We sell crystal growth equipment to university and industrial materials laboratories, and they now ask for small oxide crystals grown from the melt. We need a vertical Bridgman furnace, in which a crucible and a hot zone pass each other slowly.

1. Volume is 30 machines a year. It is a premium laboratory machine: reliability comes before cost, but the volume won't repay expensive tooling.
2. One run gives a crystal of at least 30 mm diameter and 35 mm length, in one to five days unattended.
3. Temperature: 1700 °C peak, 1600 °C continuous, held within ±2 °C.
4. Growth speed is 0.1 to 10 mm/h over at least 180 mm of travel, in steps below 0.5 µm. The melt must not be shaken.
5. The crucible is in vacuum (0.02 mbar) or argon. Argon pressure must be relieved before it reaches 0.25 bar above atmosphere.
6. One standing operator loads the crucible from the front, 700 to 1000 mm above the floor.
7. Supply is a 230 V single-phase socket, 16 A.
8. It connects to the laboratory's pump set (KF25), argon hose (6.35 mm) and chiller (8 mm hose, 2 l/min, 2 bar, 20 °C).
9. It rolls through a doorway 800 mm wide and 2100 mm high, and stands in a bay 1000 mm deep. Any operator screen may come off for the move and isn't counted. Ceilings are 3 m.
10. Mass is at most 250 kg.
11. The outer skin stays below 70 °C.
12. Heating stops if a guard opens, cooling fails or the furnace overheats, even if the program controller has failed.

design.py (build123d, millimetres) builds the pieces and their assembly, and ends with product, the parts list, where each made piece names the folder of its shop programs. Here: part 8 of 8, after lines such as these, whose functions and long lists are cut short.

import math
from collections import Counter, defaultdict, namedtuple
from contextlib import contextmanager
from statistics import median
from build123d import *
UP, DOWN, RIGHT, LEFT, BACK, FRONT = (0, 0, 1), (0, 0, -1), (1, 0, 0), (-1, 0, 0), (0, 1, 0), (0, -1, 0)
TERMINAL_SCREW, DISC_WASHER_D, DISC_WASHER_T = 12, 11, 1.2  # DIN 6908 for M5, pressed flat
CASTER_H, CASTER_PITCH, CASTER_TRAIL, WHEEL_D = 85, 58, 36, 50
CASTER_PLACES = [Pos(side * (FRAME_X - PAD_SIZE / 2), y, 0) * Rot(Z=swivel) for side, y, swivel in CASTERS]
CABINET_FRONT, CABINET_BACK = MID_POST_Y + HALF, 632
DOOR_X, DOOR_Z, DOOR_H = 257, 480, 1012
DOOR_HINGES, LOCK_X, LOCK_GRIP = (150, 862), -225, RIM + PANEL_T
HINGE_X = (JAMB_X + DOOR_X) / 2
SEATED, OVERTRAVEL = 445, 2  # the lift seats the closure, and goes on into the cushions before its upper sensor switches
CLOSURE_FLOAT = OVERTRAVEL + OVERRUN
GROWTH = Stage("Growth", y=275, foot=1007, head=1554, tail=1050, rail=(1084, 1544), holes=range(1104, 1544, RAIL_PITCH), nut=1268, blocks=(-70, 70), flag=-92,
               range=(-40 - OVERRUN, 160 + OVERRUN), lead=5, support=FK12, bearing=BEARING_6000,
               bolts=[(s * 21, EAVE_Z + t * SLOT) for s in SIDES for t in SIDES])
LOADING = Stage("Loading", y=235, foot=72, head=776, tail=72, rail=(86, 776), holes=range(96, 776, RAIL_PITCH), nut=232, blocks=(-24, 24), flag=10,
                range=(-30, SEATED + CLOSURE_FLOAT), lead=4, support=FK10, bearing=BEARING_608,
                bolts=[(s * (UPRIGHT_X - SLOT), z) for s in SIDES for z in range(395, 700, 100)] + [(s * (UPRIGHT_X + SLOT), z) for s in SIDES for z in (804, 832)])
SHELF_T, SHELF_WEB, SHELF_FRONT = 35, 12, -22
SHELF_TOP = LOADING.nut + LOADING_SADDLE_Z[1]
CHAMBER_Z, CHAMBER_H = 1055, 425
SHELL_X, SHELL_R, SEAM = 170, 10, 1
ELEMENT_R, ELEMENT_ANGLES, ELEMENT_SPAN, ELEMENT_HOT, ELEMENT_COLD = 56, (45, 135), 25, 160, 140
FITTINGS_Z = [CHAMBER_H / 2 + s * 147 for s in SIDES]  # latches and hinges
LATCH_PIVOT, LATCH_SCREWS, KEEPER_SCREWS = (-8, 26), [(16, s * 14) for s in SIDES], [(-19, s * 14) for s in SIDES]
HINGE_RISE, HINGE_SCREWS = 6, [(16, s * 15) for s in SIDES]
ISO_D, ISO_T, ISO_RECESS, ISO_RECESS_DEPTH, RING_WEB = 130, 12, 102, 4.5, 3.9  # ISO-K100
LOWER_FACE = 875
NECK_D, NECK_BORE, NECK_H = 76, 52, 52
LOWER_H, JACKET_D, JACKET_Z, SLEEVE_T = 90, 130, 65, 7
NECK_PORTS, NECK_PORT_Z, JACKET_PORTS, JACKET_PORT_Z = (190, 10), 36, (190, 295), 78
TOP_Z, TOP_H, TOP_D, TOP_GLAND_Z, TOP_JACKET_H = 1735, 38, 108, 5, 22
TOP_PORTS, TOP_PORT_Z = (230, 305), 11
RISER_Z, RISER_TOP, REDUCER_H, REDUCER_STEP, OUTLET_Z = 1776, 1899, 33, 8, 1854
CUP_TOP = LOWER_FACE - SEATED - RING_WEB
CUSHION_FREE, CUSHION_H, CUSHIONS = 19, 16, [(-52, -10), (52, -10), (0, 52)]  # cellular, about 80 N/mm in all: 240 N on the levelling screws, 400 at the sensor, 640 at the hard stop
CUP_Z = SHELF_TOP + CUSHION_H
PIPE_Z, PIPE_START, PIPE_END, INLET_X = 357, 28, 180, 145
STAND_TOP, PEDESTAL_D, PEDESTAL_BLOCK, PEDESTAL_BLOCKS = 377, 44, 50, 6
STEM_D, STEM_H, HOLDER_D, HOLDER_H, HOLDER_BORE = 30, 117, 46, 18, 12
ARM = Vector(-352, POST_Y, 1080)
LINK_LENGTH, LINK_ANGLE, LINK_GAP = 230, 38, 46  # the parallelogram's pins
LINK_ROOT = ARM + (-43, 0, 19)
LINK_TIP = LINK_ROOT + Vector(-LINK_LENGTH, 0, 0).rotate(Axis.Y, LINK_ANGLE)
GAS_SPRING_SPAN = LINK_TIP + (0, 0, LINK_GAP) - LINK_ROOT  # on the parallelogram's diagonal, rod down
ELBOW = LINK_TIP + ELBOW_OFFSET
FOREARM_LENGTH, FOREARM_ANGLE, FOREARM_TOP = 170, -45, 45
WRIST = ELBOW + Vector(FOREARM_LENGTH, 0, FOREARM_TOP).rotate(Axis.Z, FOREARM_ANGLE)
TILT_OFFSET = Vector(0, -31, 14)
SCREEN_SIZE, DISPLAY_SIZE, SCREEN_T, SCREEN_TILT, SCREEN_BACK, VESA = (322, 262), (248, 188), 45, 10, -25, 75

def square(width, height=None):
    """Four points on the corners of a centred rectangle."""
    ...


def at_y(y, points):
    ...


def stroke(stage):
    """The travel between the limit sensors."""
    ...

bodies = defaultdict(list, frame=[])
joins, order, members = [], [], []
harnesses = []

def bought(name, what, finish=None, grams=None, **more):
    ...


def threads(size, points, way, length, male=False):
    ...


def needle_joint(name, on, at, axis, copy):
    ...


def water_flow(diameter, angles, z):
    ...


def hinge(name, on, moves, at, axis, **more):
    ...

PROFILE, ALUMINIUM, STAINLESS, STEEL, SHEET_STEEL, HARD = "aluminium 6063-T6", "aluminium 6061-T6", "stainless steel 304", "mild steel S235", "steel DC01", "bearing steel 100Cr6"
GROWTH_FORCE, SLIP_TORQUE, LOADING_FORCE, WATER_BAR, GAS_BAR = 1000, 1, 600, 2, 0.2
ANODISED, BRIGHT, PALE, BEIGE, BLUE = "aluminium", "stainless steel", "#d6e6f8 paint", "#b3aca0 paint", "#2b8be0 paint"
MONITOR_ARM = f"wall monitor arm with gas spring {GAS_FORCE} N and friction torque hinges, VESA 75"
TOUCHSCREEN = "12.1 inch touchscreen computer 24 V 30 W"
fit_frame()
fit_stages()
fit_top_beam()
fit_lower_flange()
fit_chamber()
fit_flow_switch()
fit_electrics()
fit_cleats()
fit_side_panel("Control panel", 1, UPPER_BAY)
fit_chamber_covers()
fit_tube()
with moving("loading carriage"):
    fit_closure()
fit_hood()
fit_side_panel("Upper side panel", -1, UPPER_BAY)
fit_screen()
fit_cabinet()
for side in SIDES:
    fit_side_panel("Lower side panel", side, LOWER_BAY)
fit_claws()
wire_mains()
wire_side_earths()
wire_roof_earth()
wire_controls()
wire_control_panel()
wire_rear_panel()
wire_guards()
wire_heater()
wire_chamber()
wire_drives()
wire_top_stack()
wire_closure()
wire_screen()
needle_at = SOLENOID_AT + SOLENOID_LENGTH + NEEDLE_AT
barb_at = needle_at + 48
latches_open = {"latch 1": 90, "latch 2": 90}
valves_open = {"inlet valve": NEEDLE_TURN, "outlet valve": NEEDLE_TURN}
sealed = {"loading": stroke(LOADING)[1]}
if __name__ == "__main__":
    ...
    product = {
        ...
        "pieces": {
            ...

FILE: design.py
            **bought("Arm wrist", MONITOR_ARM, "black paint", 110),
            **bought("Screen plate", MONITOR_ARM, "black paint", 220),
            **bought("Screen case", TOUCHSCREEN, "black paint", 2700, threads=threads(4, at_y(SCREEN_BACK, square(VESA)), FRONT, 9)),
            **bought("Screen glass", TOUCHSCREEN, "#dbe8ff plastic", 300),
            # Fasteners
            **bought("Nut M4", "ISO4032 M4", BRIGHT, material="molybdenum"),
            **bought("Nut M5", "ISO4032 M5"),
            **bought("Nyloc nut M8", "ISO7040 M8"),
            **bought("Washer M8", "ISO7089 M8", BRIGHT),
            **bought("Clinch nut M3", "CLINCH M3"),
            **bought("Clinch nut M4", "CLINCH M4"),
            **bought("Standoff M3", "STANDOFF M3x10"),
            **bought("Standoff M4", "STANDOFF M4x10", BRIGHT, material="stainless steel 420"),
            **bought("Button screw M3x6", "ISO7380 M3x6", BRIGHT),
            **bought("Button screw M3x10", "ISO7380 M3x10", BRIGHT),
            **bought("Button screw M4x6", "ISO7380 M4x6", BRIGHT),
            **bought("Button screw M4x8", "ISO7380 M4x8", BRIGHT),
            **bought("Button screw M4x10", "ISO7380 M4x10", BRIGHT),
            **bought("Button screw M4x14", "ISO7380 M4x14", BRIGHT),
            **bought("Button screw M5x8", "ISO7380 M5x8", BRIGHT),
            **bought("Button screw M5x10", "ISO7380 M5x10", BRIGHT),
            **bought("Button screw M6x8", "ISO7380 M6x8", BRIGHT),
            **bought("Button screw M6x10", "ISO7380 M6x10", BRIGHT),
            **bought("Button screw M6x12", "ISO7380 M6x12", BRIGHT),
            **bought("Button screw M6x14", "ISO7380 M6x14", BRIGHT),
            **bought("Button screw M6x16", "ISO7380 M6x16", BRIGHT),
            **bought("Cap screw M3x25", "ISO4762 M3x25", BRIGHT),
            **bought("Cap screw M4x12", "ISO4762 M4x12", BRIGHT),
            **bought("Cap screw M4x16", "ISO4762 M4x16", BRIGHT),
            **bought("Cap screw M4x20", "ISO4762 M4x20", BRIGHT),
            **bought("Cap screw M5x12", "ISO4762 M5x12", BRIGHT),
            **bought("Cap screw M5x16", "ISO4762 M5x16", BRIGHT),
            **bought("Cap screw M5x20", "ISO4762 M5x20", BRIGHT),
            **bought("Cap screw M5x25", "ISO4762 M5x25", BRIGHT),
            **bought("Cap screw M5x40", "ISO4762 M5x40", BRIGHT),
            **bought("Cap screw M6x12", "ISO4762 M6x12", BRIGHT),
            **bought("Cap screw M6x16", "ISO4762 M6x16", BRIGHT),
            **bought("Cap screw M6x20", "ISO4762 M6x20", BRIGHT),
            **bought("Cap screw M6x25", "ISO4762 M6x25", BRIGHT),
            **bought("Cap screw M6x40", "ISO4762 M6x40", BRIGHT),
            **bought("Cap screw M6x60", "ISO4762 M6x60", BRIGHT),
            **bought("Cap screw M8x20", "ISO4762 M8x20", BRIGHT),
            **bought("Cap screw M8x25", "ISO4762 M8x25", BRIGHT),
            **bought("Cap screw M8x70", "ISO4762 M8x70", BRIGHT),
            **bought("Stop screw M6x12", "ISO4762 M6x12", BRIGHT),
            **bought("Set screw M4x4", "ISO4026 M4x4"),
            **bought("Terminal screw M5x12", "hexagon head screw M5x12 with captive conical spring washer, DIN 6900-5", BRIGHT, 3, material=STAINLESS, threads=threads(5, [(0, 0, -DISC_WASHER_T)], DOWN, TERMINAL_SCREW - DISC_WASHER_T, male=True)),
            **bought("Earth screw M6x12", "ISO7380 M6x12", BRIGHT),
        },
        "bodies": bodies,
        "joins": joins,
        "joints": [
            {"name": "growth", "type": "slide", "on": "frame", "moves": "growth carriage", "at": [0, GROWTH.y, GROWTH.nut], "axis": UP, "range": GROWTH.range},
            {"name": "loading", "type": "slide", "on": "frame", "moves": "loading carriage", "at": [0, LOADING.y, LOADING.nut], "axis": UP, "range": LOADING.range},
            {"name": "closure float", "type": "slide", "on": "loading carriage", "moves": "closure", "at": [*CUSHIONS[2], SHELF_TOP - SHELF_T / 2], "axis": UP, "range": [-CLOSURE_FLOAT, 0]},
            hinge("growth screw", "frame", "growth screw", (0, GROWTH.y, GROWTH.head), DOWN),
            hinge("loading screw", "frame", "loading screw", (0, LOADING.y, LOADING.head), DOWN),
            *[hinge(f"latch {k}", "growth carriage", f"latch {k}", (LATCH_PIVOT[0] - SHELL_X, LATCH_PIVOT[1], CHAMBER_Z + z), DOWN, range=[0, 90], holds_by=[f"Latch base-{k}", f"Latch lever-{k}"])
              for k, z in enumerate(FITTINGS_Z, 1)],
            hinge("chamber door", "growth carriage", "chamber door", (SHELL_X + HINGE_RISE, 0, CHAMBER_Z + FITTINGS_Z[0]), UP, range=[0, 140], after=latches_open, holds_by="hand"),
            needle_joint("outlet", "frame", (-needle_at, 0, OUTLET_Z), FRONT, 1),
            needle_joint("inlet", "closure", (INLET_X, -needle_at, PIPE_Z), RIGHT, 2),
            hinge("cabinet door", "frame", "cabinet door", (HINGE_X, CABINET_BACK + HINGE_RISE, DOOR_Z + DOOR_HINGES[0]), DOWN, range=[0, 180], after={"cabinet lock": 90}, holds_by="hand"),
            hinge("cabinet lock", "cabinet door", "cabinet lock", (LOCK_X, CABINET_BACK, DOOR_Z + DOOR_H / 2), BACK, range=[0, 90], holds_by=["Lock housing-1", "Lock spindle-1"]),
            # The swing ends with the beam along the side panel and with the screen at the chamber; the elbow with the screen at the frame
            hinge("arm swing", "frame", "arm shoulder", ARM, UP, range=[-90, 35], holds_by=["Arm bracket-1", "Arm shoulder-1"]),
            # The gas spring bears the screen within 1.5 N m over the whole lift; the friction hinge holds the rest
            hinge("arm lift", "arm shoulder", "arm beam", LINK_ROOT, BACK, range=[-2 * LINK_ANGLE, 0], holds_by=["Arm shoulder-1", "Arm beam-1"]),
            hinge("link root", "arm shoulder", "arm link", LINK_ROOT + (0, 0, LINK_GAP), BACK),
            hinge("beam tip", "arm beam", "arm elbow", LINK_TIP, BACK),
            hinge("gas spring eye", "arm shoulder", "gas spring rod", LINK_ROOT, BACK),
            {"name": "gas spring", "type": "slide", "on": "gas spring rod", "moves": "gas spring tube", "at": list(LINK_ROOT + GAS_SPRING_SPAN / 2), "axis": list(GAS_SPRING_SPAN.normalized())},
            hinge("arm elbow", "arm elbow", "forearm", ELBOW, UP, range=[-285, 25], holds_by=["Arm elbow-1", "Forearm-1"]),
            hinge("screen pan", "forearm", "arm wrist", WRIST, UP, range=[FOREARM_ANGLE, FOREARM_ANGLE + 180], holds_by=["Forearm-1", "Arm wrist-1"]),  # 90 degrees each way from the forearm's line
            hinge("screen tilt", "arm wrist", "screen", WRIST + TILT_OFFSET, LEFT, range=[-30, 30], holds_by=["Arm wrist-1", "Screen plate-1"]),
            *[hinge(f"caster {k}", "frame", f"caster {k}", at.position + (0, 0, CASTER_H - 10), UP) for k, at in enumerate(CASTER_PLACES, 1)],
            *[hinge(f"wheel {k}", f"caster {k}", f"wheel {k}", (at * Pos(CASTER_TRAIL, 0, WHEEL_D / 2)).position, Plane(at).y_dir) for k, at in enumerate(CASTER_PLACES, 1)],
        ],
        "loops": [{"between": [body, "arm elbow"], "at": list(LINK_TIP + (0, 0, LINK_GAP)), "axis": BACK} for body in ("arm link", "gas spring tube")],
        "stops": [
            {"joint": "loading", "at": LOADING.range[0], "between": ["Nut housing-1", "Stop screw M6x12-1"]},
            {"joint": "loading", "at": LOADING.range[1], "between": ["Nut housing-1", "Stop screw M6x12-3"]},
            {"joint": "closure float", "at": 0, "between": ["Cap screw M6x60-1", "Shelf-1"]},
            {"joint": "growth", "at": GROWTH.range[0], "between": ["Growth nut housing-1", "Stop screw M6x12-5"]},
            {"joint": "growth", "at": GROWTH.range[1], "between": ["Growth nut housing-1", "Stop screw M6x12-7"]},
            {"joint": "cabinet door", "at": 0, "between": ["Cabinet door-1", "Left cabinet side-1"]},
            {"joint": "arm lift", "at": 0, "between": ["Arm link-1", "Arm shoulder-1"]},
            {"joint": "arm lift", "at": -2 * LINK_ANGLE, "between": ["Arm link-1", "Arm elbow-1"]},
        ],
        "couples": [{"follows": f"{stage.name.lower()} screw", "drive": stage.name.lower(), "ratio": 360 / stage.lead, "between": [f"{stage.name} screw-1", f"{stage.name} nut-1"], "unit": True}
                    for stage in (GROWTH, LOADING)],
        "followers": [{"joint": "closure float", "between": ["ISO100 centring ring-1", "Lower neck-1"], "toward": 1}],
        "springs": [{"copy": cushion, "from": ["loading carriage", [x, y, SHELF_TOP]], "to": ["closure", [x, y, CUP_Z]]}
                    for cushion, (x, y) in zip(("Closure cushion-1", "Closure cushion-2", "Rear cushion-1"), CUSHIONS)],
        "drives": [
            # 600 rpm / 100 x 5 mm = 0.5 mm/s; 500 N of work and the chamber's 370 N ask 0.77 N m. The torque limiter slips at 1 N m, or 1130 N, nearly four times
            # the 0.27 N m with which the chamber turns the screw back. A tool left on the lower fork then takes 1500 N; the bottom caps bear 2200.
            # The reset runs only while its key on the screen is held
            {"joint": "growth", "by": ["Growth gearhead-1", "Growth motor shaft-1"], "rated": GROWTH_FORCE, "peak": 1130, "speed": 0.5, "brake": True},
            # 150 rpm x 4 mm = 10 mm/s; 1.2 N m at that speed and 33% efficiency give 600 N; the thread locks itself.
            # The lift runs only while its key on the screen is held. The O-ring meets the neck 3.4 before the upper sensor stops the lift;
            # there the cushions press it on, and have the travel left to follow as the claws draw the flanges onto the centring ring
            {"joint": "loading", "by": ["Loading motor-1", "Loading motor shaft-1"], "rated": LOADING_FORCE, "peak": 900, "speed": 10, "brake": False},
        ],
        "tools": [{"on": "Crucible-1", "at": [0, 0, STAND_TOP + PEDESTAL_BLOCKS * PEDESTAL_BLOCK + STEM_H + HOLDER_H], "payload_kg": 0.5}],
        # Electrics
        # Supply            source                                                     rating        cable
        # mains             rear inlet, isolator, distributor                          230 V 14 A    2.5 mm2
        # heating           D16 breaker, contactor, 25 A fuse, thyristor, transformer  32 V 76 A     2.5 mm2 in, 25 mm2 silicone out
        # control           C6 breaker, power supply, distributor with fused outlets   24 V 10 A     1.5 mm2; board 8 A, the others 2 A; 0 V earthed by 2.5 mm2
        # Load or sensor    drive or input                                                           cable
        # elements, 4       in series on the transformer                               76 A          25 mm2 silicone to the posts, then braids
        # growth motor      stepper driver 1, pulse train 1                            3 A           4 x 0.5 screened
        # brake, encoder    board J12, released only with the drives on; counter input 0.3 A         2 x 0.5; 6 x 0.14 screened
        # loading motor     stepper driver 2, pulse train 2                            3 A           4 x 0.5 screened
        # limits, 4         logic inputs                                                             3 x 0.25 each
        # solenoids, 2      board J10 and J11, switched by the logic controller        0.35 A        2 x 0.5, white; the inlet's in the loading loop
        # thermocouples, 3  in the door: program controller and limiter; crucible: analogue module   2 x 0.14 screened
        # vacuum gauge      analogue module, on the logic controller's side bus        0.1 A         4 x 0.14 screened
        # fans, 3           board J6 and J14, on with the isolator                     0.8 A         2 x 0.5; the cabinet's 2 x 0.25
        # touchscreen       distributor; data to the logic controller                  1.3 A         2 x 0.5; 4 x 0.25 screened
        # stop buttons, 2   board J4 and J15 in series: they drop contactor, drivers and brake       2 x 0.5
        # start button      board J5: sets both holding relays; its lamp shows heating               4 x 0.5
        # chamber door switch with both shell thermostats, limiter with cabinet thermostat, water flow switch, cabinet door switch: board J6, J7, J16, J8, in series with the contactor's coil on J9
        # earth             bar to 0 V, supply, thyristor, transformer, both instruments, plate, frame, floor, roof, cabinet sides, lower side panels, rear panel, door, control panel and shells
        # The machine is delivered with its fittings open; hoses are laid at installation
        # water, 2 l/min    in series only, so that the one switch proves all three: chiller, neck jacket, lower jacket, top jacket, flow switch, chiller; hose 8
        # argon             inlet barb, needle valve, solenoid, closure, tube, riser, solenoid, needle valve, outlet barb; hose 6.35
        #                   the logic controller opens the outlet solenoid at 0.15 bar over atmosphere; the relief valve opens by itself at 0.2 bar
        # vacuum            the pump set's shut-off valve and hose take the place of the blank flange; KF25
        "harnesses": harnesses,
        "order": order,
        "show": [
            {"move": {**sealed, "growth": stroke(GROWTH)[0]}, "seconds": 2},
            {"move": {"inlet valve": 360, "outlet valve": 360, "arm swing": -20, "arm lift": -20, "screen pan": 20}, "seconds": 0.8},
            {"move": {"growth": stroke(GROWTH)[1]}, "seconds": 2.5, "steady": True},
            {"move": {"growth": 0, "arm swing": 0, "arm lift": 0, "screen pan": 0, **latches_open}, "seconds": 0.8},
            {"move": {"chamber door": 100}, "seconds": 1.2},
            {"move": {"loading": 0}, "seconds": 1.5},
        ],
        "spec": {
            "grams": 200000,
            "volts": 230, "watts": 3000, "range_c": [20, 1700], "mbar": 0.01, "bar": GAS_BAR, "meets": ["Ar", "N2"],
            "hot": {f"Heating element-{k + 1}": 1790 for k in range(2 * len(ELEMENT_ANGLES))},
            "vacuum": ["Process tube-1", "Lower neck-1", "Lower gland-1", "Top gland-1", "Top lid-1", "Riser-1", "Reducer-1", "Closure foot-1", "Closure wall-1", "Closure flange-1", "Pump pipe-1",
                       "KF25 weld flange-1", "KF25 weld flange-2"],
            "wetted": ["Neck sleeve-1", "Lower gland-1", "Lower sleeve-1", "Top gland-1", "Top sleeve-1"],
            "flows": [
                {"of": "argon", "bar": GAS_BAR, "in": [INLET_X, -barb_at, PIPE_Z + SEATED], "out": [-barb_at, 0, OUTLET_Z], "open": {**sealed, **valves_open}, "shut": sealed, "bore": 2},
                water_flow(NECK_D, NECK_PORTS, LOWER_FACE + NECK_PORT_Z),
                water_flow(JACKET_D, JACKET_PORTS, LOWER_FACE + JACKET_PORT_Z),
                water_flow(TOP_D, TOP_PORTS, TOP_Z + TOP_PORT_Z),
            ],
            "loads": [
                {"on": "Lower neck-1", "newtons": LOADING_FORCE, "way": UP, "at": [0, 0, LOWER_FACE]},
                {"on": "Closure flange-1", "newtons": LOADING_FORCE, "way": DOWN, "at": [0, 0, CUP_TOP]},
                *[{"in": jacket, "bar": WATER_BAR} for jacket in ("Neck sleeve-1", "Lower sleeve-1", "Top sleeve-1")],
                {"in": "Process tube-1", "bar": GAS_BAR},
            ],
            "work": [
                {"drive": "growth", "by": "motor", "out": "growth", "travel": 200, "newtons": 500, "rated": GROWTH_FORCE},
                {"drive": "loading", "by": "motor", "out": "loading", "travel": 480, "newtons": 470, "rated": LOADING_FORCE},
            ],
            "mates": [
                ["Lower neck-1", "ISO-K100 flange", [0, 0, LOWER_FACE], DOWN],
                ["Closure flange-1", "ISO-K100 flange", [0, 0, CUP_TOP], UP],
                ["KF25 weld flange-2", "KF25 flange", [PIPE_END, 0, PIPE_Z], RIGHT],
                ["KF25 weld flange-1", "KF25 flange", [0, 0, RISER_TOP], UP],
                ["Reducer-1", "KF16 flange", [0, 0, RISER_TOP + RING_WEB + REDUCER_H], UP],
            ],
        },
    }
